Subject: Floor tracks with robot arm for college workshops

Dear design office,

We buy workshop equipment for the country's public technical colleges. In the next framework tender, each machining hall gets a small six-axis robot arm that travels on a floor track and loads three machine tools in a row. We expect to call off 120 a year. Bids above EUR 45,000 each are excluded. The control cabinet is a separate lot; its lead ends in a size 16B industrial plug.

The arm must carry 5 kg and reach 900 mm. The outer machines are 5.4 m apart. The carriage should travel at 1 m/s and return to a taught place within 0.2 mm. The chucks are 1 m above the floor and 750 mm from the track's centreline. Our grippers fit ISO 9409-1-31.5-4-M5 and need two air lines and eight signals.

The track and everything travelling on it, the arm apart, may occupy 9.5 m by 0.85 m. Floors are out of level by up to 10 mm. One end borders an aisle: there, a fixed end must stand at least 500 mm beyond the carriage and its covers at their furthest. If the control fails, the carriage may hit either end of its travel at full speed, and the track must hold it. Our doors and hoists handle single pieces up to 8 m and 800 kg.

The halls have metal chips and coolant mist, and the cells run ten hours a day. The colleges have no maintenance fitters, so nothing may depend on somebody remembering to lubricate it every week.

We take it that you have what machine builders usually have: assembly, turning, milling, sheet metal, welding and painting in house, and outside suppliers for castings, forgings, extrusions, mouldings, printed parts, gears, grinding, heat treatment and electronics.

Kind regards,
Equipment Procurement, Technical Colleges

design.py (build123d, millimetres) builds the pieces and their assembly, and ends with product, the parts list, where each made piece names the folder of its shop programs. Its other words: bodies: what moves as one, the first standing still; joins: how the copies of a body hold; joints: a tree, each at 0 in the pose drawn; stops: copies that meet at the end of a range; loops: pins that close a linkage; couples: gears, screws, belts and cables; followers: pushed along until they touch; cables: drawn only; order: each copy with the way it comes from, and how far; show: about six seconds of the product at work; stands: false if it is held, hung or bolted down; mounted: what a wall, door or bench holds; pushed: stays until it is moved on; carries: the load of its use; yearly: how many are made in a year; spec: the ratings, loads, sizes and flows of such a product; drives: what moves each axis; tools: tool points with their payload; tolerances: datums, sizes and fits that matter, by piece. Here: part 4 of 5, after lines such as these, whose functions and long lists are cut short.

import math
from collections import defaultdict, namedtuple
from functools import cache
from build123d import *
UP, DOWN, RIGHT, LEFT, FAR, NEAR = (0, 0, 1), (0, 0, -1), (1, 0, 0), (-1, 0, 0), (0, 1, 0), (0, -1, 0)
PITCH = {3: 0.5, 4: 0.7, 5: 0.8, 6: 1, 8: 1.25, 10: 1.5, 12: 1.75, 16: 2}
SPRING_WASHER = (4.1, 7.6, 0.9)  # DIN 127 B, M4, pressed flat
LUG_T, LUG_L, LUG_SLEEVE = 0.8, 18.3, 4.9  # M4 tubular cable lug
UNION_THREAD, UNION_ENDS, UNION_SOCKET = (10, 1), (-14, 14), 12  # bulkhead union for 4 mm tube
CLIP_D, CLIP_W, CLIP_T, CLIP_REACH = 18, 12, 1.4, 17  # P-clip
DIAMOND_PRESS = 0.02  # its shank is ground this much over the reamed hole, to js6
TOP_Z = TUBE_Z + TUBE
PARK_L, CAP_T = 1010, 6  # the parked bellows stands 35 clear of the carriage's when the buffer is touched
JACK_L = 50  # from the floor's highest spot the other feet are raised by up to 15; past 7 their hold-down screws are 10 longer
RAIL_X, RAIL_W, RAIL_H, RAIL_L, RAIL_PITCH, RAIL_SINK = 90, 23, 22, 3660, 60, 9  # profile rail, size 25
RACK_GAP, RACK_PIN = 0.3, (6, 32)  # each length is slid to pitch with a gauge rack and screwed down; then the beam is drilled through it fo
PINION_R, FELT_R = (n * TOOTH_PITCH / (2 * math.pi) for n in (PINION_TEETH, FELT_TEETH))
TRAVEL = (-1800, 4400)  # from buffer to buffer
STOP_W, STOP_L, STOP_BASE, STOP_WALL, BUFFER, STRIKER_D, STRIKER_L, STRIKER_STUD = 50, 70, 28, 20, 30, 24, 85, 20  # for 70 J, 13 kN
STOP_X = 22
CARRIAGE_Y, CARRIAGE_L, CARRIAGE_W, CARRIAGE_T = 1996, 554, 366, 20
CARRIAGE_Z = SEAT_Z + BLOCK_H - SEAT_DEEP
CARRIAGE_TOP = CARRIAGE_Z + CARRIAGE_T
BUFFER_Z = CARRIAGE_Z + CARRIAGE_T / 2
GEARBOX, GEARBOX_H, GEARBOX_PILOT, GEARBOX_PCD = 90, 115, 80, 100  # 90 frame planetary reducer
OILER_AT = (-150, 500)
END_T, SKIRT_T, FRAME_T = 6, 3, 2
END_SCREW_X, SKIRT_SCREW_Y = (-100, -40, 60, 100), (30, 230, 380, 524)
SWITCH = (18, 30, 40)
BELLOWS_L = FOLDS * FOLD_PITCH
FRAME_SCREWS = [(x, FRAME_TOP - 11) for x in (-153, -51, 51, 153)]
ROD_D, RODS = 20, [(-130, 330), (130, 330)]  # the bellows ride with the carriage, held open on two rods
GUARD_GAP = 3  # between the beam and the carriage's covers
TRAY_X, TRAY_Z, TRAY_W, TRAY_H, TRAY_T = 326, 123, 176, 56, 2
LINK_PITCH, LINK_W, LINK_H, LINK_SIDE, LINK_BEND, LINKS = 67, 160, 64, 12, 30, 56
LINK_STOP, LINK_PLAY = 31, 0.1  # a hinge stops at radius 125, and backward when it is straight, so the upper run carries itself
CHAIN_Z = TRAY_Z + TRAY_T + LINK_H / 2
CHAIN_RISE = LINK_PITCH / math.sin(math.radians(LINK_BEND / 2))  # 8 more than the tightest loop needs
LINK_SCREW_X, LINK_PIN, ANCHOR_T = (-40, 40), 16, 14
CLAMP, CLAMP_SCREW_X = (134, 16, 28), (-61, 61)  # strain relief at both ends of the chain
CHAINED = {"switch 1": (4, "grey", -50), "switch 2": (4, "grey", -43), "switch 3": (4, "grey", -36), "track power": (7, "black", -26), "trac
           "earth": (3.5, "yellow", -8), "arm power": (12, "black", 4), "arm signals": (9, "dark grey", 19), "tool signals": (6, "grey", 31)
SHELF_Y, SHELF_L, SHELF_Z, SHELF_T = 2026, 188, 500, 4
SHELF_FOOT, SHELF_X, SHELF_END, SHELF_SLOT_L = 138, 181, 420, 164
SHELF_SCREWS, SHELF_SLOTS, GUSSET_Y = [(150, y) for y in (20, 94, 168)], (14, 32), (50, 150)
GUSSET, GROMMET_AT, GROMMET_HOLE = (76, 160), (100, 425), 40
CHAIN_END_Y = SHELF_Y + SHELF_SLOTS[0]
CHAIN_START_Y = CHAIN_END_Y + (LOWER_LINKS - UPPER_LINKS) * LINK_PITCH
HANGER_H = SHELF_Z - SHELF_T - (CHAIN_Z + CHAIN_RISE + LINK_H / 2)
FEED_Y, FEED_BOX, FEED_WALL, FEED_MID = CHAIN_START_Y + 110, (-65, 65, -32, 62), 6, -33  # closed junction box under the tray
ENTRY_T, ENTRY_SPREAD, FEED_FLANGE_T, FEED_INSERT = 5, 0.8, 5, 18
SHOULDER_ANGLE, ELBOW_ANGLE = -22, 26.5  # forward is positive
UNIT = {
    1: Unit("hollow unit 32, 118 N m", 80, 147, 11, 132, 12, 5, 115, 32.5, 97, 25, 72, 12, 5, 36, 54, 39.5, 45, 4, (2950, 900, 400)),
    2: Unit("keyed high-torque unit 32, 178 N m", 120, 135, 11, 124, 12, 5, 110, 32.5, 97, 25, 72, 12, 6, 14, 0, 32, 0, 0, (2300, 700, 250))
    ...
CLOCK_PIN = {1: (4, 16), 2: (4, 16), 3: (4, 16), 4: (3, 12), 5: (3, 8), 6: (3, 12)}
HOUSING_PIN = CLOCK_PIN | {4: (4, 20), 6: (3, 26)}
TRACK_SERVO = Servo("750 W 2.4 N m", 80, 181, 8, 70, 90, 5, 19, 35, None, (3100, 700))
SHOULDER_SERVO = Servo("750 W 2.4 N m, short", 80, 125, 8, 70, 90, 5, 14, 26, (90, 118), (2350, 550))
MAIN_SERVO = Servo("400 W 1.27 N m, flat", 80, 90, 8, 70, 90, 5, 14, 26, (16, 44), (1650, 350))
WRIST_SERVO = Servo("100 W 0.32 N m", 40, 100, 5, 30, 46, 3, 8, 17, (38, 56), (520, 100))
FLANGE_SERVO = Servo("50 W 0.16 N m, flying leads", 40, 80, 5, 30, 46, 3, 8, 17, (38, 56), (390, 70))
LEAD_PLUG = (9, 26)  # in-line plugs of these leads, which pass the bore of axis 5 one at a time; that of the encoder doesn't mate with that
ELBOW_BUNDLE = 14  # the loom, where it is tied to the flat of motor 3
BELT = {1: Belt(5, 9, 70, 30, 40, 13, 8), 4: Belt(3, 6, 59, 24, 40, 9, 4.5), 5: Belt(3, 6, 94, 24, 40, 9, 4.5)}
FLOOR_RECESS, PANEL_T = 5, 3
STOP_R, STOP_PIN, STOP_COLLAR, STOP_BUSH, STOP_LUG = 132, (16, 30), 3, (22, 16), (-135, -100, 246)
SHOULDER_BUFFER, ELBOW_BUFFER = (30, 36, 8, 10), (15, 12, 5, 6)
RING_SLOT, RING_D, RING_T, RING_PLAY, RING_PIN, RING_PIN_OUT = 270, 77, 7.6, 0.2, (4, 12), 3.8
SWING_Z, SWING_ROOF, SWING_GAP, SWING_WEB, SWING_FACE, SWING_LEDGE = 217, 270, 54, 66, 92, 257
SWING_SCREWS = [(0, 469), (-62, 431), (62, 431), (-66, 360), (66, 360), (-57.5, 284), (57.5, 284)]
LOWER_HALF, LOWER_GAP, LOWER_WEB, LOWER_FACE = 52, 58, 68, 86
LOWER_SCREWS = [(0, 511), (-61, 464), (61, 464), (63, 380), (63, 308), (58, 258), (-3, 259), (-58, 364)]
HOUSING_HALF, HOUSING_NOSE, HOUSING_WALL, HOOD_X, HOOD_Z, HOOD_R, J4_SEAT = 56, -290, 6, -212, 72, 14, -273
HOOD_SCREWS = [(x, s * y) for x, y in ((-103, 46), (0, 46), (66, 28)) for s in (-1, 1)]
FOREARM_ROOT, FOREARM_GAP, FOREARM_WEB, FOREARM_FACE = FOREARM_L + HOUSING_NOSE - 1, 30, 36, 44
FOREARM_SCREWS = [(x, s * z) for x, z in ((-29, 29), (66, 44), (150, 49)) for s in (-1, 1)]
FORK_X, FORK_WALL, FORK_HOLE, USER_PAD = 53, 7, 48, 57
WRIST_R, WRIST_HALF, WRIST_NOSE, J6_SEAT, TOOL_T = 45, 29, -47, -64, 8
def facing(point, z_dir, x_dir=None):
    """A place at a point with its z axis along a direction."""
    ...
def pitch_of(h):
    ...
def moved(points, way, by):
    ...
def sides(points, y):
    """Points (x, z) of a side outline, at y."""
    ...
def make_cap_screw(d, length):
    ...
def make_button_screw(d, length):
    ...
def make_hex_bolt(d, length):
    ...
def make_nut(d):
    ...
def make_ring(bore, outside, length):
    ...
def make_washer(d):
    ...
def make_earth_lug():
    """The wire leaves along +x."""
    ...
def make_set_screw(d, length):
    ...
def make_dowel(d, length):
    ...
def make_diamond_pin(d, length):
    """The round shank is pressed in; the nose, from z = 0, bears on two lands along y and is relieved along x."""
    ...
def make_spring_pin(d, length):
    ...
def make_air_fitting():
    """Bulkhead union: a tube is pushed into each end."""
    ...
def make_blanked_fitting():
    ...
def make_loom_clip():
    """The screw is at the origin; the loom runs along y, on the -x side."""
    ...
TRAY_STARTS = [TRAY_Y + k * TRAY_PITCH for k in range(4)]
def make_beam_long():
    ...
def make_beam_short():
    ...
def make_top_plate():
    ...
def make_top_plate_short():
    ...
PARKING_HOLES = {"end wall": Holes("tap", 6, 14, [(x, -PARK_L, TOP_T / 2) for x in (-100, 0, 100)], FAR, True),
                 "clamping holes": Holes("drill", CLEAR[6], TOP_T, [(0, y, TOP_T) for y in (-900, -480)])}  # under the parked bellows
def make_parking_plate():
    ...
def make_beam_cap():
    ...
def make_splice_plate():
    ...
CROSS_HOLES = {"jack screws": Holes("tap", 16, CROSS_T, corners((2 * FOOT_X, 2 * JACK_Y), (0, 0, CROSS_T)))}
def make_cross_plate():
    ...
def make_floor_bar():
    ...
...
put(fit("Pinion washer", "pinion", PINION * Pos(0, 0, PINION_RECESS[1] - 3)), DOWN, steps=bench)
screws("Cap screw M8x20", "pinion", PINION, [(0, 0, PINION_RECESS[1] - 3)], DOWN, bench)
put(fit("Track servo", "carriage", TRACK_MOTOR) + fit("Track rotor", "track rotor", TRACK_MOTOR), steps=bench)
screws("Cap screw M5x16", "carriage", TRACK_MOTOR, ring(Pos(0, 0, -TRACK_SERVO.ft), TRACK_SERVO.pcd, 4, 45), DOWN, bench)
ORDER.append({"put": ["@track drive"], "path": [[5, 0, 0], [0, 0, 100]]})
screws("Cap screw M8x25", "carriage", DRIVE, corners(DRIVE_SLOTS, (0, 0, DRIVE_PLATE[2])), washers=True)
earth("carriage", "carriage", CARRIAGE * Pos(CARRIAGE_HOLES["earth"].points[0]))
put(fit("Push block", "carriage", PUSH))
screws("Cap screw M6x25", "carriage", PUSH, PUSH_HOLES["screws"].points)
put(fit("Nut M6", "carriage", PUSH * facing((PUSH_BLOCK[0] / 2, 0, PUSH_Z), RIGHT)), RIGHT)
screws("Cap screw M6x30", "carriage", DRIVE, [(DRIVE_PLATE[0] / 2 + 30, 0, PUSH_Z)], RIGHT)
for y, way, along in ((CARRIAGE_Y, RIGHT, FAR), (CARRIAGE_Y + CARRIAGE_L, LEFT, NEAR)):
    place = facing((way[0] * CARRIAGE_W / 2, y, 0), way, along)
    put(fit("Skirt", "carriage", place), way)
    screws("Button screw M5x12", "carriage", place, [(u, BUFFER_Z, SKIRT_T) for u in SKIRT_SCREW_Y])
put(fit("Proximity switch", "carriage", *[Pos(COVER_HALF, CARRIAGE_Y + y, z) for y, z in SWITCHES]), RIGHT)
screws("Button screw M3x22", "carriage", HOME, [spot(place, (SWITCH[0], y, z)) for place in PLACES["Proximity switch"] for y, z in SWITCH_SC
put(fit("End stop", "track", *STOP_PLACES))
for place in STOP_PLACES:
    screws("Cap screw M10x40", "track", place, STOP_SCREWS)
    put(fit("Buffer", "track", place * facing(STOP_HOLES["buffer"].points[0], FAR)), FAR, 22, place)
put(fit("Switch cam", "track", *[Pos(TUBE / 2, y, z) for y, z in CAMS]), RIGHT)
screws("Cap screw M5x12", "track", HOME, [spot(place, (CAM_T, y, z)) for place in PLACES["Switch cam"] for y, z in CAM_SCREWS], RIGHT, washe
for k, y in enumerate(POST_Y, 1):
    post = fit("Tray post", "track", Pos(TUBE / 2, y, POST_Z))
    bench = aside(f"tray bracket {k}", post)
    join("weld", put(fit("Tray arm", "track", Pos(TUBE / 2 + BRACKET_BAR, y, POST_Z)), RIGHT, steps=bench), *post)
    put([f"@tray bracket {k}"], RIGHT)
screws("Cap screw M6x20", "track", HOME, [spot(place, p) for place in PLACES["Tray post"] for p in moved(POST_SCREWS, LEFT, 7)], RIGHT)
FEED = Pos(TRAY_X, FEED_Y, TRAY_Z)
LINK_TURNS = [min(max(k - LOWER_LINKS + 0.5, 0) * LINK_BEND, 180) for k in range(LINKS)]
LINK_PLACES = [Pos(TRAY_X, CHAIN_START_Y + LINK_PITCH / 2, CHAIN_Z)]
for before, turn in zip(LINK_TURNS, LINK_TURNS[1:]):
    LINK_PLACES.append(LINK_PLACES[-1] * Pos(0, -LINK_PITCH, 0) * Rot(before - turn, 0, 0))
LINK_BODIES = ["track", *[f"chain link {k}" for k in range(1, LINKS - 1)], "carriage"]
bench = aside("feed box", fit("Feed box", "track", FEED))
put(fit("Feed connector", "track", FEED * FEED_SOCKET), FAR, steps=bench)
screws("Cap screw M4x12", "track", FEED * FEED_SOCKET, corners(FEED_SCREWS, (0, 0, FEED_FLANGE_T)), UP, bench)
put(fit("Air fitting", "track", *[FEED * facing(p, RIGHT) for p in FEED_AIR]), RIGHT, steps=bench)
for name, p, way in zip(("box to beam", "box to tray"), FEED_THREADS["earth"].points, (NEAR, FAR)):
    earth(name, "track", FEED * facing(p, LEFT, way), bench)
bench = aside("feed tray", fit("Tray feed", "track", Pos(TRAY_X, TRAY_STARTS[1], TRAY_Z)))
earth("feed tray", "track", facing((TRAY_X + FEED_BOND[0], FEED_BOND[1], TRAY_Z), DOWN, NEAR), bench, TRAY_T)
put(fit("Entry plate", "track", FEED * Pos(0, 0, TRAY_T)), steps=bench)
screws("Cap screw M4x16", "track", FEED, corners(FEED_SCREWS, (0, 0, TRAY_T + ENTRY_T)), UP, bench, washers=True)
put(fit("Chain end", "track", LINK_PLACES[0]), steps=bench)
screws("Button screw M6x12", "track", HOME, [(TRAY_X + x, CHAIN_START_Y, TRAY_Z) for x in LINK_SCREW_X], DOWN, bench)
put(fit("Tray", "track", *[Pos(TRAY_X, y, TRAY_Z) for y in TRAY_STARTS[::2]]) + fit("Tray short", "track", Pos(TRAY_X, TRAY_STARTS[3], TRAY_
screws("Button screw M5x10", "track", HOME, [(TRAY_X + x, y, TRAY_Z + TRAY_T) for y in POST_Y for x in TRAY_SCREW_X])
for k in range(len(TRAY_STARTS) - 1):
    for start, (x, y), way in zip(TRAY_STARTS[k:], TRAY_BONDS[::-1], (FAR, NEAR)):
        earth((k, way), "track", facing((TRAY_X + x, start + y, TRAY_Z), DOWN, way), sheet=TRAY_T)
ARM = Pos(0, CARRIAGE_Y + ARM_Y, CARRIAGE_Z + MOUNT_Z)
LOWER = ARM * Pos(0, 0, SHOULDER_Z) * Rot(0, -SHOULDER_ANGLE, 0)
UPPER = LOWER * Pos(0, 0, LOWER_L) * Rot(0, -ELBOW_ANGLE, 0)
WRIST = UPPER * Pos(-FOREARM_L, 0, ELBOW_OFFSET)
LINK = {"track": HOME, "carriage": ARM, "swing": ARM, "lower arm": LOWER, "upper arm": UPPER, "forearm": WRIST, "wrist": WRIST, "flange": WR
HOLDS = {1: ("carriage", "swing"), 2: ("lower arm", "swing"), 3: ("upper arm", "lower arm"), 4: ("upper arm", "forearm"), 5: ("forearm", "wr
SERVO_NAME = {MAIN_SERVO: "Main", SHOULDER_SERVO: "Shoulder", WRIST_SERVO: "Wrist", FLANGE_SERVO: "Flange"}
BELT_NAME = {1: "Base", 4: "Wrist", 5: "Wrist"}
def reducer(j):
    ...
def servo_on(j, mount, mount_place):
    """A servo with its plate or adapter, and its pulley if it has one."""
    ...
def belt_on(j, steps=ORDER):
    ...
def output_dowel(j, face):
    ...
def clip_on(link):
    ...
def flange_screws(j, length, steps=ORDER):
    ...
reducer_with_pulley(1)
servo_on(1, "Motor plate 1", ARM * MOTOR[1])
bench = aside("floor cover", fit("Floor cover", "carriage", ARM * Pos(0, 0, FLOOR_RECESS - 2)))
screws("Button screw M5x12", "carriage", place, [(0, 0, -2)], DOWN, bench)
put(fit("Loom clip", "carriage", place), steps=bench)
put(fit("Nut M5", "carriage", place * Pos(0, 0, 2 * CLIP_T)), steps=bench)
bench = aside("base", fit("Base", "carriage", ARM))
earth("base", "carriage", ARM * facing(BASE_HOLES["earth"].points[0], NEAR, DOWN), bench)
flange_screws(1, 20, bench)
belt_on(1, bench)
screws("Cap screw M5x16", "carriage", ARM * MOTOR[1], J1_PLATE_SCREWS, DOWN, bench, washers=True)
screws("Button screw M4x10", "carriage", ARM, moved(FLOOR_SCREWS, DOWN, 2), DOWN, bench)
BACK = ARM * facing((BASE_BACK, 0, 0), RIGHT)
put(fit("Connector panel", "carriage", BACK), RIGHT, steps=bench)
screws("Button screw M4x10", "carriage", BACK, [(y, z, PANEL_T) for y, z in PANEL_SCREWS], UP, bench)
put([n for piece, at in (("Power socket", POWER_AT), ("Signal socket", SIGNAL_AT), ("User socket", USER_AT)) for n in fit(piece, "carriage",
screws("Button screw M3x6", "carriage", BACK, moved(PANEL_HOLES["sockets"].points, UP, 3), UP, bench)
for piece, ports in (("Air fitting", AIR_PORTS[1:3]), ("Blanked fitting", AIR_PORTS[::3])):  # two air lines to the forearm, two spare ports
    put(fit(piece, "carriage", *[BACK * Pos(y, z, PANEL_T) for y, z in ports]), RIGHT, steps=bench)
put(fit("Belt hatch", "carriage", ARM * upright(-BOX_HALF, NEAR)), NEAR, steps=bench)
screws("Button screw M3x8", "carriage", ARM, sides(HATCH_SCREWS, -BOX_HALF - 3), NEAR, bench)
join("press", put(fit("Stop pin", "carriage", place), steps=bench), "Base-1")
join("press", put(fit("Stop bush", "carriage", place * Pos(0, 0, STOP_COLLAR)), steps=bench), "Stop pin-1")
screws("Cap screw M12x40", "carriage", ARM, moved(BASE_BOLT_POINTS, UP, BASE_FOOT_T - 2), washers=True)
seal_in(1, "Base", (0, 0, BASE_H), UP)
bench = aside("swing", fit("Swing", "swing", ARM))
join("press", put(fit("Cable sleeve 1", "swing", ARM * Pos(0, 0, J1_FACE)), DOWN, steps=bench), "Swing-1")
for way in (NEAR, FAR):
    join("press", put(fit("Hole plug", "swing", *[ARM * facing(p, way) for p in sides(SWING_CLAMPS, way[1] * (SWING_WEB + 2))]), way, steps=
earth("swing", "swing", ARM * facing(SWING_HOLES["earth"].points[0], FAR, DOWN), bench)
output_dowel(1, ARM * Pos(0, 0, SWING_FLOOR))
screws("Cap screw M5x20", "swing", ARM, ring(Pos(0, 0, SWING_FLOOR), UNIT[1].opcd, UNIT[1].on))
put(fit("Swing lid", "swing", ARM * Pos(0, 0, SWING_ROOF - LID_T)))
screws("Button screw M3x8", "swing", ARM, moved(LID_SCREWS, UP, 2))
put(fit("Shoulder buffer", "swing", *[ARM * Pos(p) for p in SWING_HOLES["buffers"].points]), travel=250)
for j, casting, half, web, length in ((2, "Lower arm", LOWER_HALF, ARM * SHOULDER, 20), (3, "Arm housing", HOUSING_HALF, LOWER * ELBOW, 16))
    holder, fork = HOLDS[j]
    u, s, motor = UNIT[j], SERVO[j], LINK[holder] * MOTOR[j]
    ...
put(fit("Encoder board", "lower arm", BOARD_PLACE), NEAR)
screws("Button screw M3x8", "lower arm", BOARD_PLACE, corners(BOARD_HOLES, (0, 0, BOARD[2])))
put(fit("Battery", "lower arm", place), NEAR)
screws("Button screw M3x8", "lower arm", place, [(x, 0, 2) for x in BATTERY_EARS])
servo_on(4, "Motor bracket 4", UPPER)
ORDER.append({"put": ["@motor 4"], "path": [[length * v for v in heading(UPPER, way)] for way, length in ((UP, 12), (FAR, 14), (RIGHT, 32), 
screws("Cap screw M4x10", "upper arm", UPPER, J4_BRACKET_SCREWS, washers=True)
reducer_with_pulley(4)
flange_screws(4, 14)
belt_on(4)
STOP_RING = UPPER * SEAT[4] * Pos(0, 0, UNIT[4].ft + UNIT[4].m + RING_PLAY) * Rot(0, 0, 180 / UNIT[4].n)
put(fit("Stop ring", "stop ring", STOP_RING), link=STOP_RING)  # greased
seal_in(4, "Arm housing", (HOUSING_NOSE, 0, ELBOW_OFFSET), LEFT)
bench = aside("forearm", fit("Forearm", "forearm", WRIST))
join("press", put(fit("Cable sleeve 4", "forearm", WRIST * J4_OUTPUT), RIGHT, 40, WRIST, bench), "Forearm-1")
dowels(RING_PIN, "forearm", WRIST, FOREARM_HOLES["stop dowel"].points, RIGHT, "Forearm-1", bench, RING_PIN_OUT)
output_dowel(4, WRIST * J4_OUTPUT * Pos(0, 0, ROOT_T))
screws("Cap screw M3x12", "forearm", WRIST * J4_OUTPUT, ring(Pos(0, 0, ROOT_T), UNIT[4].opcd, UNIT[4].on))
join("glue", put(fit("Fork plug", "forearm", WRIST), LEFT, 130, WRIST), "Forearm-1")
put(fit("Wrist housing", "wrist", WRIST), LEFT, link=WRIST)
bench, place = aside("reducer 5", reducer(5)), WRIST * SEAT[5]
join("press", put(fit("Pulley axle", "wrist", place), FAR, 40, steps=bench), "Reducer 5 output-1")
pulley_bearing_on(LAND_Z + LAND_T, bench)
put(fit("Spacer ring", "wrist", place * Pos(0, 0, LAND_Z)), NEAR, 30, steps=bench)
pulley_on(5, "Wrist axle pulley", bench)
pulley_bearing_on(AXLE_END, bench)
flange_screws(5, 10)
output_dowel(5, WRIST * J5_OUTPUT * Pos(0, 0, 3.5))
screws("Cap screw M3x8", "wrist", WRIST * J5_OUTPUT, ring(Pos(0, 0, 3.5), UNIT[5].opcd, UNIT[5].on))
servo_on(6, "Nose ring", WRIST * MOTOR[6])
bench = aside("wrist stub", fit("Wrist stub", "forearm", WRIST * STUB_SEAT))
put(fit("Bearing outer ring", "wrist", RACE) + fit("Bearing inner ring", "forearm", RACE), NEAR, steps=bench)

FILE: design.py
join("press", put(fit("Cable sleeve 5", "forearm", WRIST * STUB_SEAT), NEAR, steps=bench), "Wrist stub-1")
put(["@wrist stub"], FAR)
join("glue", ["Bearing outer ring-1"], "Wrist housing-1")  # medium-strength anaerobic retaining compound keeps the ring from creeping
join("press", ["Bearing inner ring-1"], "Wrist stub-1")
screws("Cap screw M3x8", "forearm", WRIST * STUB_SEAT, STUB_HOLES["screws"].points)

servo_on(5, "Motor plate 5", WRIST * MOTOR[5])
put(["@motor 5"], NEAR)
belt_on(5)
screws("Cap screw M4x10", "forearm", WRIST * MOTOR[5], J5_PLATE_SCREWS, washers=True)

put(reducer(6), LEFT, link=WRIST)
flange_screws(6, 30)
TOOL = WRIST * SEAT[6] * Pos(0, 0, UNIT[6].outz)
put(fit("Tool flange", "flange", TOOL), link=TOOL)
output_dowel(6, TOOL * Pos(0, 0, TOOL_T - 1))
screws("Cap screw M3x10", "flange", TOOL, moved(TOOL_SCREWS, DOWN, 3.5))

for link in ("swing", "lower arm", "upper arm"):
    clip_on(link)
PLUG_Y, PLUG_Z, TIE_Y = 14, (WRIST_SERVO.side + LEAD_PLUG[0]) / 2, 72
plugs = put([name for piece, side in (("Encoder lead plug", -1), ("Lead plug", 1))
             for name in fit(piece, "forearm", WRIST * facing((MOTOR[5].position.X, PLUG_Y, side * PLUG_Z), FAR))], FAR)
for piece, link, place, held in (("Shoulder tie", "lower arm", facing((0, TIE_Y, 0), FAR), ["Shoulder servo-1"]),
                                 ("Elbow tie", "upper arm", facing((0, TIE_Y, 0), FAR, DOWN), ["Main servo-2"]),
                                 ("Wrist tie", "forearm", facing((MOTOR[5].position.X, PLUG_Y + 18, 0), FAR), ["Wrist servo-2", *plugs])):
    ORDER.append({"put": fit(piece, link, LINK[link] * place), "in_place": "tied"})
    join("tie", ORDER[-1]["put"], *held)
put(fit("User socket", "forearm", WRIST * Pos(USER_X, 0, USER_PAD)) + fit("Air fitting", "forearm", *[WRIST * Pos(p) for p in FOREARM_AIR]), link=WRIST)
screws("Button screw M3x8", "forearm", WRIST, moved(FOREARM_HOLES["socket screws"].points, UP, 3))
put(fit("Hood", "upper arm", UPPER), link=UPPER)
screws("Cap screw M4x10", "upper arm", UPPER, [(x, y, HOOD_Z + COVER_GRIP) for x, y in HOOD_SCREWS], sunk=45)
for way, turn, covers in ((NEAR, 180, ("Swing cover", "Board cover", "Forearm cover")), (FAR, 0, ("Shoulder cover", "Cable cover", "Wrist cover"))):
    put(fit(covers[0], "swing", ARM * Rot(0, 0, turn)) + fit(covers[1], "lower arm", LOWER) + fit(covers[2], "forearm", WRIST * Rot(turn, 0, 0)), way)
    screws("Cap screw M4x12", "swing", ARM, sides(SWING_SCREWS, way[1] * (SWING_FACE + COVER_GRIP)), way, sunk=30)
    screws("Cap screw M4x12", "lower arm", LOWER, sides(LOWER_SCREWS, way[1] * (LOWER_FACE + COVER_GRIP)), way, sunk=30)
    screws("Cap screw M3x10", "forearm", WRIST, sides(FOREARM_SCREWS, way[1] * (FOREARM_FACE + COVER_GRIP)), way)

# ---------------------------------------------------------------- chain and bellows
SHELF = Pos(0, SHELF_Y, CARRIAGE_TOP)
bench = aside("chain bracket", fit("Chain bracket", "carriage", SHELF))
join("weld", put(fit("Gusset", "carriage", *[facing((SHELF_X + SHELF_T, SHELF_Y + y, SHELF_Z - SHELF_T), NEAR) for y in GUSSET_Y]), (1, 0, -1), steps=bench), "Chain bracket-1")
GROMMET = facing((SHELF_X, SHELF_Y + GROMMET_AT[0], GROMMET_AT[1]), RIGHT)
put(fit("Grommet", "carriage", GROMMET), LEFT, 20, steps=bench)
put(["@chain bracket"])
screws("Cap screw M8x20", "carriage", SHELF, [(x, y, SHELF_T) for x, y in SHELF_SCREWS])
put(fit("Chain spacer", "carriage", *[Pos(TRAY_X + x, CHAIN_END_Y, SHELF_Z - SHELF_T - HANGER_H) for x in LINK_SCREW_X]), DOWN)
put(fit("Chain end", "carriage", LINK_PLACES[-1]), NEAR)
screws("Button screw M6x65", "carriage", HOME, [(TRAY_X + x, CHAIN_END_Y, SHELF_Z) for x in LINK_SCREW_X], washers=True)
for k in (0, -1):
    place = LINK_PLACES[k] * CLAMP_SEAT
    put(fit("Cable clamp", LINK_BODIES[k], place), UP, 60, place)
    screws("Cap screw M4x40", LINK_BODIES[k], place, [(x, 0, CLAMP[2]) for x in CLAMP_SCREW_X], washers=True)
for body, place in zip(LINK_BODIES[1:-1], LINK_PLACES[1:-1]):
    ORDER.append({"put": fit("Chain link", body, place), "in_place": "opened"})

for y, way in ((CARRIAGE_Y, NEAR), (CARRIAGE_Y + CARRIAGE_L, FAR)):
    place = upright(y, way)
    bench = aside(f"bellows at {y}", fit("Bellows", "carriage", place * Pos(0, 0, END_T + FRAME_T)))
    bellows = bench[0]["put"]
    join("glue", put(fit("Inner frame", "carriage", place * Pos(0, 0, END_T)), DOWN, link=place, steps=bench), *bellows)
    put(fit("Stay rod", "carriage", *[place * Pos(x, z, END_T + FRAME_T) for x, z in RODS]), UP, BELLOWS_L + 10, place, bench)
    join("glue", put(fit("Outer frame", "carriage", place * Pos(0, 0, END_T + FRAME_T + BELLOWS_L)), link=place, steps=bench), *bellows)
    screws("Button screw M8x12", "carriage", place, [(x, z, END_T + 2 * FRAME_T + BELLOWS_L) for x, z in RODS], UP, bench)
    put(fit("End plate", "carriage", upright(y + END_T * (way == FAR), NEAR)), way)
    screws("Cap screw M6x16", "carriage", HOME, [(x, y + way[1] * END_T, BUFFER_Z) for x in END_SCREW_X], way)
    ORDER.append({"put": fit("Striker", "carriage", facing((STOP_X, y + way[1] * END_T, BUFFER_Z), way)), "path": [[0, 200 * way[1], 0], [0, 0, 900]]})
    put([f"@bellows at {y}"], travel=200)
    screws("Button screw M5x8", "carriage", place, [(x, z, END_T + FRAME_T) for x, z in FRAME_SCREWS])
    ORDER.append({"put": fit("Hex bolt M8x20", "carriage", *[place * facing((x, z, 0), DOWN) for x, z in RODS]), "path": [[0, -22 * way[1], 0], [0, 0, 100], [0, 200 * way[1], 0], [0, 0, 900]]})
OILER = CARRIAGE * Pos(*OILER_AT, CARRIAGE_T)
put(fit("Lubricator", "carriage", OILER))
screws("Cap screw M6x30", "carriage", OILER, [(x, y, 20) for x, y in OILER_SCREWS])

# The parked bellows has no rods: it stands on the plate by its frames, bolted to the end wall, and folds if it is pushed.
PARK = Pos(0, 0, -GUARD_GAP) * upright(-PARK_L, FAR)
bench = aside("parked bellows", fit("End wall", "track", upright(-PARK_L - END_T, FAR)))
frame = put(fit("Outer frame", "track", PARK), FAR, steps=bench)
screws("Hex bolt M8x20", "track", PARK, [(x, z, -END_T) for x, z in RODS], DOWN, bench)
put(fit("Nut M8", "track", *[PARK * Pos(x, z, FRAME_T) for x, z in RODS]), FAR, steps=bench)
bellows = put(fit("Bellows", "track", PARK * Pos(0, 0, FRAME_T)), FAR, steps=bench)
join("glue", frame + put(fit("Inner frame", "track", PARK * Pos(0, 0, FRAME_T + BELLOWS_L)), FAR, steps=bench), *bellows)
put(["@parked bellows"], travel=200)
screws("Cap screw M6x16", "track", Pos(0, -END_T, TOP_Z), PARKING_HOLES["end wall"].points, NEAR)


def copies(piece, solid):
    return [place * solid for place in PLACES[piece]]


if __name__ == "__main__":
    assembly = Compound(children=[
        *copies("Floor bar", make_floor_bar()),  # Floor bar
        *copies("Beam long", make_beam_long()),  # Beam long
        *copies("Beam cap", make_beam_cap()),  # Beam cap
        *copies("Top plate", make_top_plate()),  # Top plate
        *copies("Cross plate", make_cross_plate()),  # Cross plate
        *copies("Parking plate", make_parking_plate()),  # Parking plate
        *copies("Beam short", make_beam_short()),  # Beam short
        *copies("Top plate short", make_top_plate_short()),  # Top plate short
        *copies("Earth lug", make_earth_lug()),  # Earth lug
        *copies("Spring washer", make_ring(*SPRING_WASHER)),  # Spring washer
        *copies("Splice plate", make_splice_plate()),  # Splice plate
        *copies("Rail", make_rail()),  # Rail
        *copies("Runner block", make_runner_block()),  # Runner block
        *copies("Rack", make_rack()),  # Rack
        *copies("Rack pin", make_spring_pin(*RACK_PIN)),  # Rack pin
        *copies("Carriage plate", make_carriage_plate()),  # Carriage plate
        *copies("Felt axle", make_felt_axle()),  # Felt axle
        *copies("Felt pinion", make_felt_pinion()),  # Felt pinion
        *copies("Gearbox housing", make_gearbox_housing()),  # Gearbox housing
        *copies("Gearbox output", make_gearbox_output()),  # Gearbox output
        *copies("Gearbox input", make_gearbox_input()),  # Gearbox input
        *copies("Drive plate", make_drive_plate()),  # Drive plate
        *copies("Pinion", make_pinion()),  # Pinion
        *copies("Pinion washer", make_pinion_washer()),  # Pinion washer
        *copies("Track servo", make_track_servo()),  # Track servo
        *copies("Track rotor", make_track_rotor()),  # Track rotor
        *copies("Push block", make_push_block()),  # Push block
        *copies("Skirt", make_skirt()),  # Skirt
        *copies("Proximity switch", make_proximity_switch()),  # Proximity switch
        *copies("End stop", make_end_stop()),  # End stop
        *copies("Buffer", make_buffer(BUFFER, BUFFER, 8, 18)),  # Buffer
        *copies("Switch cam", make_switch_cam()),  # Switch cam
        *copies("Tray post", make_tray_post()),  # Tray post
        *copies("Tray arm", make_tray_arm()),  # Tray arm
        *copies("Tray feed", make_tray_feed()),  # Tray feed
        *copies("Feed connector", make_feed_connector()),  # Feed connector
        *copies("Feed box", make_feed_box()),  # Feed box
        *copies("Entry plate", make_entry_plate()),  # Entry plate
        *copies("Cable clamp", make_cable_clamp()),  # Cable clamp
        *copies("Chain end", make_chain_end()),  # Chain end
        *copies("Tray", make_tray()),  # Tray
        *copies("Tray short", make_tray_short()),  # Tray short
        *copies("Reducer 1 housing", make_reducer_housing(1)),  # Reducer 1 housing
        *copies("Reducer 1 output", make_reducer_output(1)),  # Reducer 1 output
        *copies("Reducer 1 input", make_reducer_input(1)),  # Reducer 1 input
        *copies("Base reducer pulley", make_reducer_pulley(1)),  # Base reducer pulley
        *copies("Motor plate 1", make_motor_plate_1()),  # Motor plate 1
        *copies("Main servo", make_servo(MAIN_SERVO)),  # Main servo
        *copies("Main rotor", make_rotor(MAIN_SERVO)),  # Main rotor
        *copies("Base motor pulley", make_motor_pulley(1)),  # Base motor pulley
        *copies("Base", make_base()),  # Base
        *copies("Belt 1", make_belt(1)),  # Belt 1
        *copies("Floor cover", make_floor_cover()),  # Floor cover
        *copies("Connector panel", make_connector_panel()),  # Connector panel
        *copies("Power socket", make_power_socket()),  # Power socket
        *copies("Signal socket", make_signal_socket()),  # Signal socket
        *copies("User socket", make_user_socket()),  # User socket
        *copies("Air fitting", make_air_fitting()),  # Air fitting
        *copies("Blanked fitting", make_blanked_fitting()),  # Blanked fitting
        *copies("Belt hatch", make_belt_hatch()),  # Belt hatch
        *copies("Stop pin", make_stop_pin()),  # Stop pin
        *copies("Stop bush", make_ring(STOP_PIN[0] - 0.3, *STOP_BUSH)),  # Stop bush
        *copies("Shoulder buffer", make_buffer(*SHOULDER_BUFFER)),  # Shoulder buffer
        *copies("Elbow buffer", make_buffer(*ELBOW_BUFFER)),  # Elbow buffer
        *copies("Joint seal 1", make_joint_seal(1)),  # Joint seal 1
        *copies("Swing", make_swing()),  # Swing
        *copies("Cable sleeve 1", make_cable_sleeve_1()),  # Cable sleeve 1
        *copies("Hole plug", make_hole_plug()),  # Hole plug
        *copies("Swing lid", make_swing_lid()),  # Swing lid
        *copies("Lower arm", make_lower_arm()),  # Lower arm
        *copies("Reducer 2 housing", make_reducer_housing(2)),  # Reducer 2 housing
        *copies("Reducer 2 output", make_reducer_output(2)),  # Reducer 2 output
        *copies("Reducer 2 input", make_reducer_input(2)),  # Reducer 2 input
        *copies("Motor adapter", make_motor_adapter()),  # Motor adapter
        *copies("Joint seal 2", make_joint_seal(2)),  # Joint seal 2
        *copies("Shoulder servo", make_servo(SHOULDER_SERVO)),  # Shoulder servo
        *copies("Shoulder rotor", make_rotor(SHOULDER_SERVO)),  # Shoulder rotor
        *copies("Arm housing", make_arm_housing()),  # Arm housing
        *copies("Reducer 3 housing", make_reducer_housing(3)),  # Reducer 3 housing
        *copies("Reducer 3 output", make_reducer_output(3)),  # Reducer 3 output
        *copies("Reducer 3 input", make_reducer_input(3)),  # Reducer 3 input
        *copies("Joint seal 3", make_joint_seal(3)),  # Joint seal 3
        *copies("Encoder board", make_encoder_board()),  # Encoder board
        *copies("Battery", make_battery()),  # Battery
        *copies("Loom clip", make_loom_clip()),  # Loom clip
        *copies("Lead plug", make_dowel(*LEAD_PLUG)),  # Lead plug
        *copies("Encoder lead plug", make_dowel(*LEAD_PLUG)),  # Encoder lead plug
        *copies("Shoulder tie", make_motor_tie(SHOULDER_SERVO, CLIP_D, False)),  # Shoulder tie
        *copies("Elbow tie", make_motor_tie(MAIN_SERVO, ELBOW_BUNDLE, False)),  # Elbow tie
        *copies("Wrist tie", make_motor_tie(WRIST_SERVO, LEAD_PLUG[0], True)),  # Wrist tie
        *copies("Motor bracket 4", make_motor_bracket_4()),  # Motor bracket 4
        *copies("Wrist servo", make_servo(WRIST_SERVO)),  # Wrist servo
        *copies("Wrist rotor", make_rotor(WRIST_SERVO)),  # Wrist rotor
        *copies("Flange servo", make_servo(FLANGE_SERVO)),  # Flange servo
        *copies("Flange rotor", make_rotor(FLANGE_SERVO)),  # Flange rotor
        *copies("Wrist motor pulley", make_motor_pulley(4)),  # Wrist motor pulley
        *copies("Reducer 4 housing", make_reducer_housing(4)),  # Reducer 4 housing
        *copies("Reducer 4 output", make_reducer_output(4)),  # Reducer 4 output
        *copies("Reducer 4 input", make_reducer_input(4)),  # Reducer 4 input
        *copies("Wrist reducer pulley", make_reducer_pulley(4)),  # Wrist reducer pulley
        *copies("Belt 4", make_belt(4)),  # Belt 4
        *copies("Stop ring", make_stop_ring()),  # Stop ring
        *copies("Joint seal 4", make_joint_seal(4)),  # Joint seal 4
        *copies("Forearm", make_forearm()),  # Forearm
        *copies("Cable sleeve 4", make_cable_sleeve_4()),  # Cable sleeve 4
        *copies("Fork plug", make_fork_plug()),  # Fork plug
        *copies("Wrist housing", make_wrist_housing()),  # Wrist housing
        *copies("Reducer 5 housing", make_reducer_housing(5)),  # Reducer 5 housing
        *copies("Reducer 5 output", make_reducer_output(5)),  # Reducer 5 output
        *copies("Reducer 5 input", make_reducer_input(5)),  # Reducer 5 input
        *copies("Bearing outer ring", make_ring(29.2, *BEARING[1:])),  # Bearing outer ring
        *copies("Bearing inner ring", make_ring(BEARING[0], 29.1, BEARING[2])),  # Bearing inner ring
        *copies("Pulley axle", make_pulley_axle()),  # Pulley axle
        *copies("Wrist axle pulley", make_axle_pulley()),  # Wrist axle pulley
        *copies("Spacer ring", make_ring(PULLEY_BEARING[0] + 0.1, SPACER_D, LAND_T)),  # Spacer ring
        *copies("Pulley bearing outer ring", make_ring(13, *PULLEY_BEARING[1:])),  # Pulley bearing outer ring
        *copies("Pulley bearing inner ring", make_ring(PULLEY_BEARING[0], 12.9, PULLEY_BEARING[2])),  # Pulley bearing inner ring
        *copies("Wrist stub", make_wrist_stub()),  # Wrist stub
        *copies("Cable sleeve 5", make_cable_sleeve_5()),  # Cable sleeve 5
        *copies("Motor plate 5", make_motor_plate_5()),  # Motor plate 5
        *copies("Belt 5", make_belt(5)),  # Belt 5
        *copies("Nose ring", make_nose_ring()),  # Nose ring
        *copies("Reducer 6 housing", make_reducer_housing(6)),  # Reducer 6 housing
        *copies("Reducer 6 output", make_reducer_output(6)),  # Reducer 6 output
        *copies("Reducer 6 input", make_reducer_input(6)),  # Reducer 6 input
        *copies("Tool flange", make_tool_flange()),  # Tool flange
        *copies("Hood", make_hood()),  # Hood
        *copies("Swing cover", make_swing_cover()),  # Swing cover
        *copies("Board cover", make_board_cover()),  # Board cover
        *copies("Forearm cover", make_forearm_cover()),  # Forearm cover
        *copies("Cable cover", make_cable_cover()),  # Cable cover
        *copies("Shoulder cover", make_shoulder_cover()),  # Shoulder cover
        *copies("Wrist cover", make_wrist_cover()),  # Wrist cover
        *copies("Chain bracket", make_chain_bracket()),  # Chain bracket
        *copies("Gusset", make_gusset()),  # Gusset
        *copies("Grommet", make_grommet()),  # Grommet
        *copies("Chain spacer", make_chain_spacer()),  # Chain spacer
        *copies("Chain link", make_chain_link()),  # Chain link
        *copies("Bellows", make_bellows()),  # Bellows
        *copies("Inner frame", make_inner_frame()),  # Inner frame
        *copies("Stay rod", make_stay_rod()),  # Stay rod
        *copies("Outer frame", make_outer_frame()),  # Outer frame
        *copies("End plate", make_end_plate()),  # End plate
        *copies("Striker", make_striker()),  # Striker
        *copies("Lubricator", make_lubricator()),  # Lubricator
        *copies("End wall", make_end_wall()),  # End wall
        *copies("Button screw M3x6", make_button_screw(3, 6)),  # Button screw M3x6
        *copies("Button screw M3x8", make_button_screw(3, 8)),  # Button screw M3x8
        *copies("Button screw M3x22", make_button_screw(3, 22)),  # Button screw M3x22
        *copies("Button screw M4x10", make_button_screw(4, 10)),  # Button screw M4x10
        *copies("Button screw M5x8", make_button_screw(5, 8)),  # Button screw M5x8
        *copies("Button screw M5x10", make_button_screw(5, 10)),  # Button screw M5x10
        *copies("Button screw M5x12", make_button_screw(5, 12)),  # Button screw M5x12
        *copies("Button screw M6x12", make_button_screw(6, 12)),  # Button screw M6x12
        *copies("Button screw M6x65", make_button_screw(6, 65)),  # Button screw M6x65
        *copies("Button screw M8x12", make_button_screw(8, 12)),  # Button screw M8x12
        *copies("Cap screw M3x8", make_cap_screw(3, 8)),  # Cap screw M3x8
        *copies("Cap screw M3x10", make_cap_screw(3, 10)),  # Cap screw M3x10
        *copies("Cap screw M3x12", make_cap_screw(3, 12)),  # Cap screw M3x12
        *copies("Cap screw M3x14", make_cap_screw(3, 14)),  # Cap screw M3x14
        *copies("Cap screw M3x30", make_cap_screw(3, 30)),  # Cap screw M3x30
        *copies("Cap screw M4x8", make_cap_screw(4, 8)),  # Cap screw M4x8
        *copies("Cap screw M4x10", make_cap_screw(4, 10)),  # Cap screw M4x10
        *copies("Cap screw M4x12", make_cap_screw(4, 12)),  # Cap screw M4x12
        *copies("Cap screw M4x16", make_cap_screw(4, 16)),  # Cap screw M4x16
        *copies("Cap screw M4x40", make_cap_screw(4, 40)),  # Cap screw M4x40
        *copies("Cap screw M5x12", make_cap_screw(5, 12)),  # Cap screw M5x12
        *copies("Cap screw M5x14", make_cap_screw(5, 14)),  # Cap screw M5x14
        *copies("Cap screw M5x16", make_cap_screw(5, 16)),  # Cap screw M5x16
        *copies("Cap screw M5x20", make_cap_screw(5, 20)),  # Cap screw M5x20
        *copies("Cap screw M6x16", make_cap_screw(6, 16)),  # Cap screw M6x16
        *copies("Cap screw M6x20", make_cap_screw(6, 20)),  # Cap screw M6x20
        *copies("Cap screw M6x22", make_cap_screw(6, 22)),  # Cap screw M6x22
        *copies("Cap screw M6x25", make_cap_screw(6, 25)),  # Cap screw M6x25
        *copies("Cap screw M6x30", make_cap_screw(6, 30)),  # Cap screw M6x30
        *copies("Cap screw M8x20", make_cap_screw(8, 20)),  # Cap screw M8x20
        *copies("Cap screw M8x25", make_cap_screw(8, 25)),  # Cap screw M8x25
        *copies("Cap screw M10x40", make_cap_screw(10, 40)),  # Cap screw M10x40
        *copies("Cap screw M12x40", make_cap_screw(12, 40)),  # Cap screw M12x40
        *copies("Cap screw M16x40", make_cap_screw(16, 40)),  # Cap screw M16x40
        *copies("Dowel 3x8", make_dowel(3, 8)),  # Dowel 3x8
        *copies("Dowel 3x26", make_dowel(3, 26)),  # Dowel 3x26
        *copies("Dowel 8x20", make_dowel(*BASE_PIN)),  # Dowel 8x20

        *copies("Diamond pin 3x12", make_diamond_pin(*CLOCK_PIN[4])),  # Diamond pin 3x12
        *copies("Diamond pin 4x16", make_diamond_pin(*CLOCK_PIN[1])),  # Diamond pin 4x16
        *copies("Diamond pin 8x20", make_diamond_pin(*BASE_PIN)),  # Diamond pin 8x20
        *copies("Hex bolt M8x20", make_hex_bolt(8, 20)),  # Hex bolt M8x20
        *copies("Hex bolt M16x50", make_hex_bolt(16, JACK_L)),  # Hex bolt M16x50
        *copies("Nut M4", make_nut(4)),  # Nut M4
        *copies("Nut M5", make_nut(5)),  # Nut M5
        *copies("Nut M6", make_nut(6)),  # Nut M6
        *copies("Nut M8", make_nut(8)),  # Nut M8
        *copies("Nut M16", make_nut(16)),  # Nut M16
        *copies("Set screw M3x6", make_set_screw(3, 6)),  # Set screw M3x6
        *copies("Stop dowel 4x12", make_dowel(*RING_PIN)),  # Stop dowel 4x12
        *copies("Stop dowel 4x20", make_dowel(*HOUSING_PIN[4])),  # Stop dowel 4x20
        *copies("Washer M4", make_washer(4)),  # Washer M4
        *copies("Washer M5", make_washer(5)),  # Washer M5
        *copies("Washer M6", make_washer(6)),  # Washer M6
        *copies("Washer M8", make_washer(8)),  # Washer M8
        *copies("Washer M12", make_washer(12)),  # Washer M12
        *copies("Washer M16", make_washer(16)),  # Washer M16
    ])


# ================================================================ pieces
STEEL, SHEET, CASTING, ALLOY = "mild steel S235", "steel DC01", "aluminium A356", "aluminium 6061-T6"
WHITE, YELLOW, BLACK, ZINC = "#ecece6 paint", "#d2a946 paint", "#1d1d1d paint", "zinc steel"


def listed(*patterns):
    """The tapped holes of hole patterns, as threads."""
    return [{"male": False, "d": h.d, "pitch": pitch_of(h), "from": list(p), "to": list(Vector(p) + Vector(h.way) * h.depth)}
            for pattern in patterns for h in pattern.values() if h.kind == "tap" for p in h.points]


def stud(d, z0, z1, fine=0):
    return [{"male": True, "d": d, "pitch": fine or PITCH[d], "from": [0, 0, z0], "to": [0, 0, z1]}]


def made(material, finish, *names):
    return {name: {"folder": name.lower().replace(" ", "_"), "material": material, "finish": finish} for name in names}


def bought(name, material, finish, grams, threads=(), **more):
    return {"bought": name, "material": material, "finish": finish, "grams": grams, **({"threads": threads} if threads else {}), **more}


PIECES = {
    **made(STEEL, WHITE, "Beam long", "Beam short", "Top plate", "Top plate short", "Parking plate", "Beam cap", "Splice plate", "Cross plate", "End stop", "Tray post", "Tray arm",
           "Carriage plate", "Drive plate", "End plate", "End wall", "Skirt", "Chain bracket", "Gusset", "Switch cam"),
    **made(SHEET, WHITE, "Tray", "Tray feed", "Tray short"),
    **made(STEEL, "#a3a3a0 paint", "Floor bar"),
    **made(SHEET, BLACK, "Inner frame", "Outer frame"),
    **made(STEEL, ZINC, "Push block", "Stay rod", "Pinion washer", "Motor plate 1", "Motor plate 5"),
    **made(SHEET, ZINC, "Motor bracket 4", "Floor cover"),
    **made(SHEET, YELLOW, "Connector panel"),
    **made("steel C45", "ground steel", "Rack", "Pulley axle"),
    **made("steel C45", ZINC, "Striker"),
    **made("steel C45", YELLOW, "Stop pin"),
    **made("case-hardening steel 16MnCr5", "ground steel", "Pinion"),
    **made("stainless steel 303", "stainless steel", "Tool flange"),
    **made("brass C360", "brass", "Stop ring"),
    **made(CASTING, YELLOW, "Base", "Swing", "Lower arm", "Arm housing", "Forearm"),
    **made(ALLOY, YELLOW, "Wrist housing", "Nose ring"),
    **made(ALLOY, "aluminium", "Motor adapter", "Wrist stub", "Chain spacer"),
    **made("acetal (POM)", "white plastic", "Cable sleeve 1", "Cable sleeve 4", "Cable sleeve 5"),
    **made("PA12", YELLOW, "Swing cover", "Shoulder cover", "Wrist cover", "Swing lid", "Board cover", "Cable cover", "Hood", "Forearm cover", "Belt hatch", "Fork plug"),
    **made("FR4", "green plastic", "Encoder board"),
}
PIECES["Striker"]["threads"] = stud(10, -3, -STRIKER_STUD)
PIECES["Carriage plate"]["threads"] = listed(CARRIAGE_HOLES)
PIECES["Cross plate"]["threads"] = listed(CROSS_HOLES)
STANDARDS = {"Cap screw": "ISO4762", "Button screw": "ISO7380", "Hex bolt": "ISO4017", "Set screw": "ISO4026", "Nut": "ISO4032", "Dowel": "ISO2338", "Washer": "ISO7089"}
for name in PLACES:
    kind, _, size = name.rpartition(" ")
    if kind in STANDARDS:
        PIECES[name] = {"bought": f"{STANDARDS[kind]} {size}"}

GUIDE, PLANETARY, OILED, CHAIN = (f"profile rail and carriage 25, flanged, {RAIL_L} long, 26.5 kN", "planetary gearbox, 90 frame, 10 to 1, 5 arcmin",
                                  "felt lubrication pinion with axle, module 2, 18 teeth, left hand", "drag chain, open, 50 x 136 inside, pitch 67, radius 125, self-supporting over 3.5 m")
PIECES |= {
    "Rail": bought(GUIDE, "bearing steel", "ground steel", round(3.21 * RAIL_L)),
    "Runner block": bought(GUIDE, "bearing steel", "ground steel", 590, listed(BLOCK_THREADS)),
    "Gearbox housing": bought(PLANETARY, "alloy steel", "#dcdcec paint", 2300, listed(GEARBOX_THREADS)),
    "Gearbox output": bought(PLANETARY, "alloy steel", "bright steel", 1000, listed(GEARBOX_SHAFT_THREADS)),
    "Gearbox input": bought(PLANETARY, "alloy steel", "bright steel", 220),
    "Felt axle": bought(OILED, "steel", ZINC, 45, stud(10, CARRIAGE_Z - FELT_Z, CARRIAGE_TOP - FELT_Z - 2)),
    "Felt pinion": bought(OILED, "felt", "grey felt", 8),
    "Lubricator": bought("automatic lubricator, 125 ml, battery driven, on a five-way distributor", "aluminium", "grey plastic", 480),
    "Chain link": bought(CHAIN, "PA6-GF30", "#303030 plastic", 165),
    "Chain end": bought(CHAIN, "PA6-GF30", "#303030 plastic", 230, listed(CHAIN_END_THREADS)),
    "Bellows": bought("concertina way cover 372 x 137, 12 folds, coated fabric on PVC stiffeners", "fabric", "#1d1d1d plastic", 750),
    "Buffer": bought("polyurethane buffer 30 x 30, M8 stud", "polyurethane", "#c4dc55 plastic", 40, stud(8, 0, -18)),
    "Proximity switch": bought("inductive proximity switch, block 18 x 30 x 40, 5 mm, 24 V PNP NC", "PBT", "#dcdcec plastic", 60),
    "Grommet": bought("rubber grommet for a 40 mm hole in 4 mm sheet", "rubber", "black rubber", 9),
    "Feed connector": bought("heavy-duty modular connector, bulkhead housing size 16B, 400 V 16 A, keyed", "aluminium", "grey paint", 380),
    "Feed box": bought("die-cast junction box 130 x 94 x 66, IP65, with two gasketed cut-outs size 16B", "aluminium", WHITE, 620, listed(FEED_THREADS)),
    "Entry plate": bought("membrane cable entry plate size 16B, 11 cables, IP65", "PA6-GF30", "#303030 plastic", 40),
    "Cable clamp": bought("strain relief clamp for drag chain, rubber lined, 11 cables", "PA6-GF30", "#303030 plastic", 70),
    "Loom clip": bought(f"nylon loom clamp, P shape, for an {CLIP_D} mm bundle and an M5 screw", "PA6", "black plastic", 1.8),
    "Shoulder tie": bought("cable tie 4.8 x 370, heat stabilised", "PA6", "black plastic", 2.3, flexible=True),
    "Elbow tie": bought("cable tie 4.8 x 370, heat stabilised", "PA6", "black plastic", 2.3, flexible=True),
    "Wrist tie": bought("cable tie 4.8 x 200, heat stabilised", "PA6", "black plastic", 1.3, flexible=True),
    "Lead plug": bought("in-line plug and socket, 6 poles, 250 V 3 A, keyed and latched", "PBT", "black plastic", 3),
    "Encoder lead plug": bought("in-line plug and socket, 5 poles, 30 V 1 A, keyed and latched", "PBT", "black plastic", 3),
    "Battery": bought("encoder battery 3.6 V 5.2 Ah, two ER14505 in a screw-on case, fused, with lead and plug", "ABS", "black plastic", 46),
    "Rack pin": bought("slotted spring pin ISO 8752 6 x 32, heavy duty", "spring steel", "blackened steel", 4.4),
    "Stop dowel 4x12": bought("hardened parallel pin ISO 8734 4 m6 x 12", "bearing steel", "ground steel", 1.2),
    "Stop dowel 4x20": bought("hardened parallel pin ISO 8734 4 m6 x 20", "bearing steel", "ground steel", 2),
    "Diamond pin 3x12": bought(f"hardened diamond locating pin 3 x 12, press shank ground {DIAMOND_PRESS} over", "bearing steel", "ground steel", 0.5),
    "Diamond pin 4x16": bought(f"hardened diamond locating pin 4 x 16, press shank ground {DIAMOND_PRESS} over", "bearing steel", "ground steel", 1.2),
    "Diamond pin 8x20": bought(f"hardened diamond locating pin 8 x 20, press shank ground {DIAMOND_PRESS} over", "bearing steel", "ground steel", 6.3),
    "Spring washer": bought("spring lock washer M4, DIN 127 B, 4.1 x 7.6 x 0.9", "spring steel", ZINC, 0.2),
    "Power socket": bought("rectangular connector with plug, 25 poles and earth, 250 V 10 A, keyed", "aluminium", YELLOW, 120),
    "Signal socket": bought("circular connector with plug, 19 poles, keyed", "aluminium", YELLOW, 60),
    "User socket": bought("circular connector with plug, 10 poles, 49 V 0.5 A, keyed", "aluminium", YELLOW, 30),
    "Air fitting": bought("push-in bulkhead union M10x1, for 4 mm tube at both ends", "brass", "brass", 14, stud(UNION_THREAD[0], 0, UNION_ENDS[0], UNION_THREAD[1])),
    "Blanked fitting": bought("push-in fitting M5 with blanking plug", "brass", "brass", 5, stud(5, 0, -3.5)),
    "Earth lug": bought("tubular cable lug M4 with raised barrel, 1.5-2.5 mm2", "copper, tinned", "tin", 0.8),
    "Stop bush": bought("polyurethane bush 16 x 22 x 16, 90 Shore A", "TPU", "#d2a946 rubber", 3.5),
    "Hole plug": bought("silicone blanking plug 7 x 14, with head", "silicone", "#d2a946 rubber", 0.7),
    "Bearing outer ring": {"bought": "BEARING 6805"},
    "Bearing inner ring": {"bought": "BEARING 6805"},
    "Pulley bearing outer ring": {"bought": "BEARING 6800"},
    "Pulley bearing inner ring": {"bought": "BEARING 6800"},
    "Wrist axle pulley": bought(f"timing pulley HTD {BELT[5].pitch}M, {BELT[5].large} teeth, bore {PULLEY_BEARING[1]} with a middle land, four holes", "aluminium 6061", "aluminium", 15),
    "Spacer ring": bought(f"shim ring {PULLEY_BEARING[0]} x {SPACER_D} x {LAND_T}", "steel", "bright steel", 0.3),
}
for name, (d, height, m, length), grams in (("Shoulder buffer", SHOULDER_BUFFER, 40), ("Elbow buffer", ELBOW_BUFFER, 4)):
    PIECES[name] = bought(f"polyurethane buffer {d} x {height}, M{m} stud", "polyurethane", "#d2a946 plastic", grams, stud(m, 0, -length))
for s, name in (SERVO_NAME | {TRACK_SERVO: "Track"}).items():
    sold_as = f"AC servo motor {s.side} frame, 230 V {s.name}, with 24 V brake and absolute encoder"
    PIECES |= {f"{name} servo": bought(sold_as, "aluminium", "#7d7d80 paint", s.grams[0]), f"{name} rotor": bought(sold_as, "steel", "bright steel", s.grams[1])}
for j, u in UNIT.items():
    for part, grams, threads in zip(("housing", "output", "input"), u.grams, unit_threads(j)):
        PIECES[f"Reducer {j} {part}"] = bought(f"strain wave reducer, {u.name}, {u.ratio} to 1", "alloy steel", YELLOW if j == 6 else "grey steel", grams, listed(threads))
for j, (d, _) in SEAL.items():
    back, _, lip = seal_heights(j)
    PIECES[f"Joint seal {j}"] = bought(f"axial lip seal {d} x {lip - back}, NBR", "rubber NBR", "black rubber", round(d / 30))
for j, b in BELT.items():
    PIECES |= {
        f"Belt {j}": bought(f"timing belt round-tooth {b.pitch} mm, {b.width} wide, endless, {b.teeth * b.pitch} long, {b.teeth} teeth", "rubber", "black rubber", 12 if j == 1 else 4, flexible=True),
        f"{BELT_NAME[j]} motor pulley": bought(f"timing pulley HTD {b.pitch}M, {b.small} teeth, bore {SERVO[j].shaft}, keyway", "aluminium 6061", "aluminium", 60 if j == 1 else 11, listed(pulley_threads(j))),
        f"{BELT_NAME[j]} reducer pulley": bought(f"timing pulley HTD {b.pitch}M, {b.large} teeth, bore {UNIT[j].bore}, four holes", "aluminium 6061", "aluminium", 68 if j == 1 else 18),
    }

# ================================================================ motion
# For each arm axis: parent, child, place, axis, range about the calibration pose, angle as drawn, speed, rated and peak torque.
AXES = {
    1: ("carriage", "swing", ARM * SEAT[1], UP, (-170, 170), 0, 288, 88, 264),
    2: ("swing", "lower arm", LOWER, NEAR, (-100, 130), SHOULDER_ANGLE, 240, 178, 459),  # 5 kg at full reach asks 150; the motor gives 2.4 x 120 x 0.65 = 187
    3: ("lower arm", "upper arm", UPPER, NEAR, (-200, 70), ELBOW_ANGLE, 300, 67, 157),
    4: ("upper arm", "forearm", UPPER * SEAT[4], UP, (-270, 270), 0, 400, 16, 34),
    5: ("forearm", "wrist", WRIST, NEAR, (-130, 130), 0, 405, 11, 23),
    6: ("wrist", "flange", TOOL, UP, (-400, 400), 0, 600, 5.4, 18),
}


def hinge(name, on, moves, place, axis=UP, **more):
    return {"name": name, "type": "hinge", "on": on, "moves": moves, "at": spot(place, (0, 0, 0)), "axis": heading(place, axis), **more}


JOINTS = [
    {"name": "track", "type": "slide", "on": "track", "moves": "carriage", "at": spot(CARRIAGE, (0, CARRIAGE_L / 2, 0)), "axis": FAR, "range": TRAVEL},
    hinge("pinion", "carriage", "pinion", GEAR), hinge("track rotor", "carriage", "track rotor", GEAR * Pos(0, 0, GEARBOX_H)), hinge("felt pinion", "carriage", "felt pinion", FELT),
    hinge("stop ring", "upper arm", "stop ring", STOP_RING, range=[-RING_SLOT / 2, RING_SLOT / 2]),
]
COUPLES = [
    {"follows": "pinion", "drive": "track", "ratio": math.degrees(1 / PINION_R), "between": ["Pinion-1", "Rack-3"]},
    {"follows": "felt pinion", "drive": "track", "ratio": math.degrees(1 / FELT_R), "between": ["Felt pinion-1", "Rack-3"]},
    {"follows": "track rotor", "drive": "pinion", "ratio": 10, "between": ["Gearbox input-1", "Gearbox output-1"], "unit": True},
]
DRIVES = [{"joint": "track", "by": ["Track servo-1", "Track rotor-1"], "rated": 710, "peak": 2100, "speed": 1000, "brake": True}]
for j, (parent, child, place, axis, limits, drawn, speed, rated, peak) in AXES.items():
    holder, gear = HOLDS[j][0], f"input {j}" if j in BELT else f"rotor {j}"
    on = lambda body, word: next(n for n in BODIES[body] if word in n)
    JOINTS += [hinge(f"axis {j}", parent, child, place, axis, range=[v - drawn for v in limits]), hinge(f"rotor {j}", holder, f"rotor {j}", LINK[holder] * MOTOR[j])]
    COUPLES.append({"follows": gear, "drive": f"axis {j}", "ratio": UNIT[j].ratio * (1 if holder == child else -1), "between": [f"Reducer {j} input-1", f"Reducer {j} output-1"], "unit": True})
    if j in BELT:
        JOINTS.append(hinge(gear, holder, gear, LINK[holder] * SEAT[j], DOWN if j == 5 else UP))
        COUPLES.append({"follows": f"rotor {j}", "drive": gear, "between": [on(f"rotor {j}", "pulley"), on(gear, "pulley")], "belt": f"Belt {j}-1"})
    rotor = on(f"rotor {j}", "rotor")
    DRIVES.append({"joint": f"axis {j}", "by": [rotor.replace("rotor", "servo"), rotor], "rated": rated, "peak": peak, "speed": speed, "brake": True})
for k in range(1, LINKS - 1):
    bent = LINK_TURNS[k] - LINK_TURNS[k - 1]
    JOINTS.append(hinge(f"chain {k}", LINK_BODIES[k - 1], LINK_BODIES[k], LINK_PLACES[k], LEFT, range=[-bent - LINK_PLAY * (k > 1), LINK_STOP - bent], limp=True))


# ================================================================ cables
def course(*legs):
    """The corners of a cable's way, from legs (link, point, point, ...) in that link's coordinates."""
    return [(body, Vector(spot(LINK[body], p))) for body, *points in legs for p in points]


def strand(way, radius, angle):
    """A way that keeps its place in a loom, beside the centre line."""
    runs = [(b - a).normalized() for (_, a), (_, b) in zip(way, way[1:])]
    off, out = Vector(radius, 0).rotate(Axis.Z, angle), []
    for (body, p), before, after in zip(way, runs[:1] + runs, runs + runs[-1:]):
        mitre = (before + after).normalized()
        out.append((body, p + off - before * off.dot(mitre) / before.dot(mitre)))
        off -= mitre * 2 * off.dot(mitre)
    return out


def cable(d, colour, way, radius=20):
    """A cable along a way, each corner rounded as far as its two runs allow."""
    runs = [b - a for (_, a), (_, b) in zip(way, way[1:])]
    half = [0, *(math.tan(math.radians(a.get_angle(b) / 2)) for a, b in zip(runs, runs[1:])), 0]
    room = [(run.length - 1) / max(a + b, 0.001) for run, a, b in zip(runs, half, half[1:])]
    points = [(*way[0], runs[0])]
    for k, (body, p) in enumerate(way[1:-1], 1):
        reach = half[k] * min(radius, room[k - 1], room[k])
        points += [(body, p + run.normalized() * side * reach, run) for run, side in ((runs[k - 1], -1), (runs[k], 1))] if reach > 1 else [(body, p, runs[k])]
    points.append((*way[-1], runs[-1]))
    return {"d": d, "finish": f"{colour} rubber", "through": [[body, spot(HOME, p), heading(HOME, run)] for body, p, run in points]}


def chained(name, *after, inlet=None):
    """A cable from the feed connector, or a tube from its inlet, through both clamps and every link of the chain, and on over the carriage."""
    d, colour, x = CHAINED[name]
    u, high = ENTRY_SPREAD * x, CHAIN_Z - TRAY_Z
    source = [(inlet[0] - UNION_FLOOR, inlet[1], FEED_MID), (u - 8, inlet[1], FEED_MID)] if inlet else [(0.9 * u, FEED_BOX[3] - FEED_INSERT, FEED_MID)]
    feed = [*source, (u, 0, FEED_MID), (u, 0, high + d), (x, CHAIN_START_Y - FEED_Y + 20, high), (x, CHAIN_START_Y - FEED_Y - 20, high)]
    start = cable(d, colour, [("track", Vector(spot(FEED, p))) for p in feed], 3.5 * d)
    end = cable(d, colour, [("carriage", Vector(p)) for p in [(lane(name), CHAIN_END_Y - 20, UPPER_RUN), *after]], 4 * d)
    links = [[body, spot(place, (x, -LINK_PITCH / 2, 0)), heading(place, NEAR)] for body, place in zip(LINK_BODIES[1:-1], LINK_PLACES[1:-1])]
    return start | {"through": start["through"] + links + end["through"]}


def lane(name):
    return TRAY_X + CHAINED[name][2]


UPPER_RUN, UNION_FLOOR = CHAIN_Z + CHAIN_RISE, UNION_ENDS[1] - UNION_SOCKET
CABLES = []
for name, at, proud in (("arm power", POWER_AT, 16), ("arm signals", SIGNAL_AT, 24), ("tool signals", USER_AT, 22), ("air 1", AIR_PORTS[1], UNION_FLOOR), ("air 2", AIR_PORTS[2], UNION_FLOOR)):
    _, y, z = plug = spot(BACK, (*at, PANEL_T + proud))
    CABLES.append(chained(name, (lane(name), y - 150, UPPER_RUN), (lane(name), y, z), plug, inlet={"air 1": FEED_AIR[0], "air 2": FEED_AIR[1]}.get(name)))
(_, y, z), PLUG = spot(GROMMET, (0, 0, 0)), {name: spot(TRACK_MOTOR, (reach + length, 0, end)) for name, (_, end, reach, length, _) in PIGTAILS.items()}
CABLES += [
    chained("track power", (lane("track power"), y - 4, UPPER_RUN), (230, y - 4, z - 4), (155, y - 4, z - 4), (155, *PLUG["power"][1:]), PLUG["power"]),
    chained("track encoder", (lane("track encoder"), y + 5, UPPER_RUN), (230, y + 5, z), (158, y + 5, z), (158, y + 5, 530), (195, y - 15, PLUG["encoder"][2]), (195, *PLUG["encoder"][1:]), PLUG["encoder"]),
]
for k, place in enumerate(PLACES["Proximity switch"], 1):
    x, y, z = outlet = spot(place, (SWITCH[0] / 2, 0, SWITCH[2] + 10))
    u = lane(f"switch {k}")
    CABLES.append(chained(f"switch {k}", (u, SHELF_Y + 75, UPPER_RUN), (u, SHELF_Y + 75, z + 25), (x, y, z + 25), outlet))

def to_lug(name, body, run):
    return [(body, Vector(spot(EARTHS[name], (LUG_L + x, 0, LUG_SLEEVE / 2)))) for x in (run, 0)]


lug = [tuple(p) for _, p in to_lug("carriage", "carriage", 45)]
CABLES.append(chained("earth", (lane("earth"), lug[0][1], UPPER_RUN), *lug))
for a, b in [("box to beam", "beam"), ("box to tray", "feed tray"), *(((k, FAR), (k, NEAR)) for k in range(len(TRAY_STARTS) - 1))]:
    CABLES.append(cable(3.5, "yellow", to_lug(a, "track", 16)[::-1] + to_lug(b, "track", 16)))

# The arm's loom is a bundle of loose leads, fixed on each side of every joint. It twists over 370 between the clips at axis 1, and over 280 from the last clip to
# the tie at axis 4. At axis 2 it is tied under the motor and hangs in a bight 230 long, whose ends come 150 apart at most; at axis 3 it loops over the motor's end
# and is tied to the middle of its flat, clear of the lower arm's bore, which turns round it.
CLIP_RISE = CLIP_D / 2 + CLIP_T
LOOM = course(
    ("carriage", (138, -20, 48), (138, -20, 16), (70, 0, FLOOR_RECESS + CLIP_RISE), (0, 0, FLOOR_RECESS + CLIP_RISE), (0, 0, 135)),
    ("swing", (0, 0, 245), *sides([(25, 243), (25, 322)], SWING_WEB + 2 + CLIP_RISE), *sides([(-6, 322), (-6, 280), (-45, 280), (-45, 322)], 101)),
    ("lower arm", (0, 104, -49), (0, 30, -49), (38, 30, -49), (53, 30, -20), (48, 30, 70), (32, 10, 130), (30, 10, 235), (30, 10, 274), (30, 45, 274),
     *sides([(30, 274), (30, 350)], LOWER_WEB + 2 + CLIP_RISE), (36, 102, 390), (36, 102, 470), (0, 102, 494)),
    ("upper arm", (-46, 102, 34), (-48, 102, 0), (-48, 20, 0), (-78, 20, CLIP_RISE - 10), (-112, 20, CLIP_RISE - 10), (-128, 14, 48), (-165, 0, 42)),
    ("forearm", (151, 0, 0)),
)
UNDER_MOTOR, BORE_1, WAIST, BRANCH, CHEEK, ELBOW_IN, PAD_4, ROOT = 3, 4, 17, 19, 20, 29, 31, len(LOOM)  # corners where leads join or leave
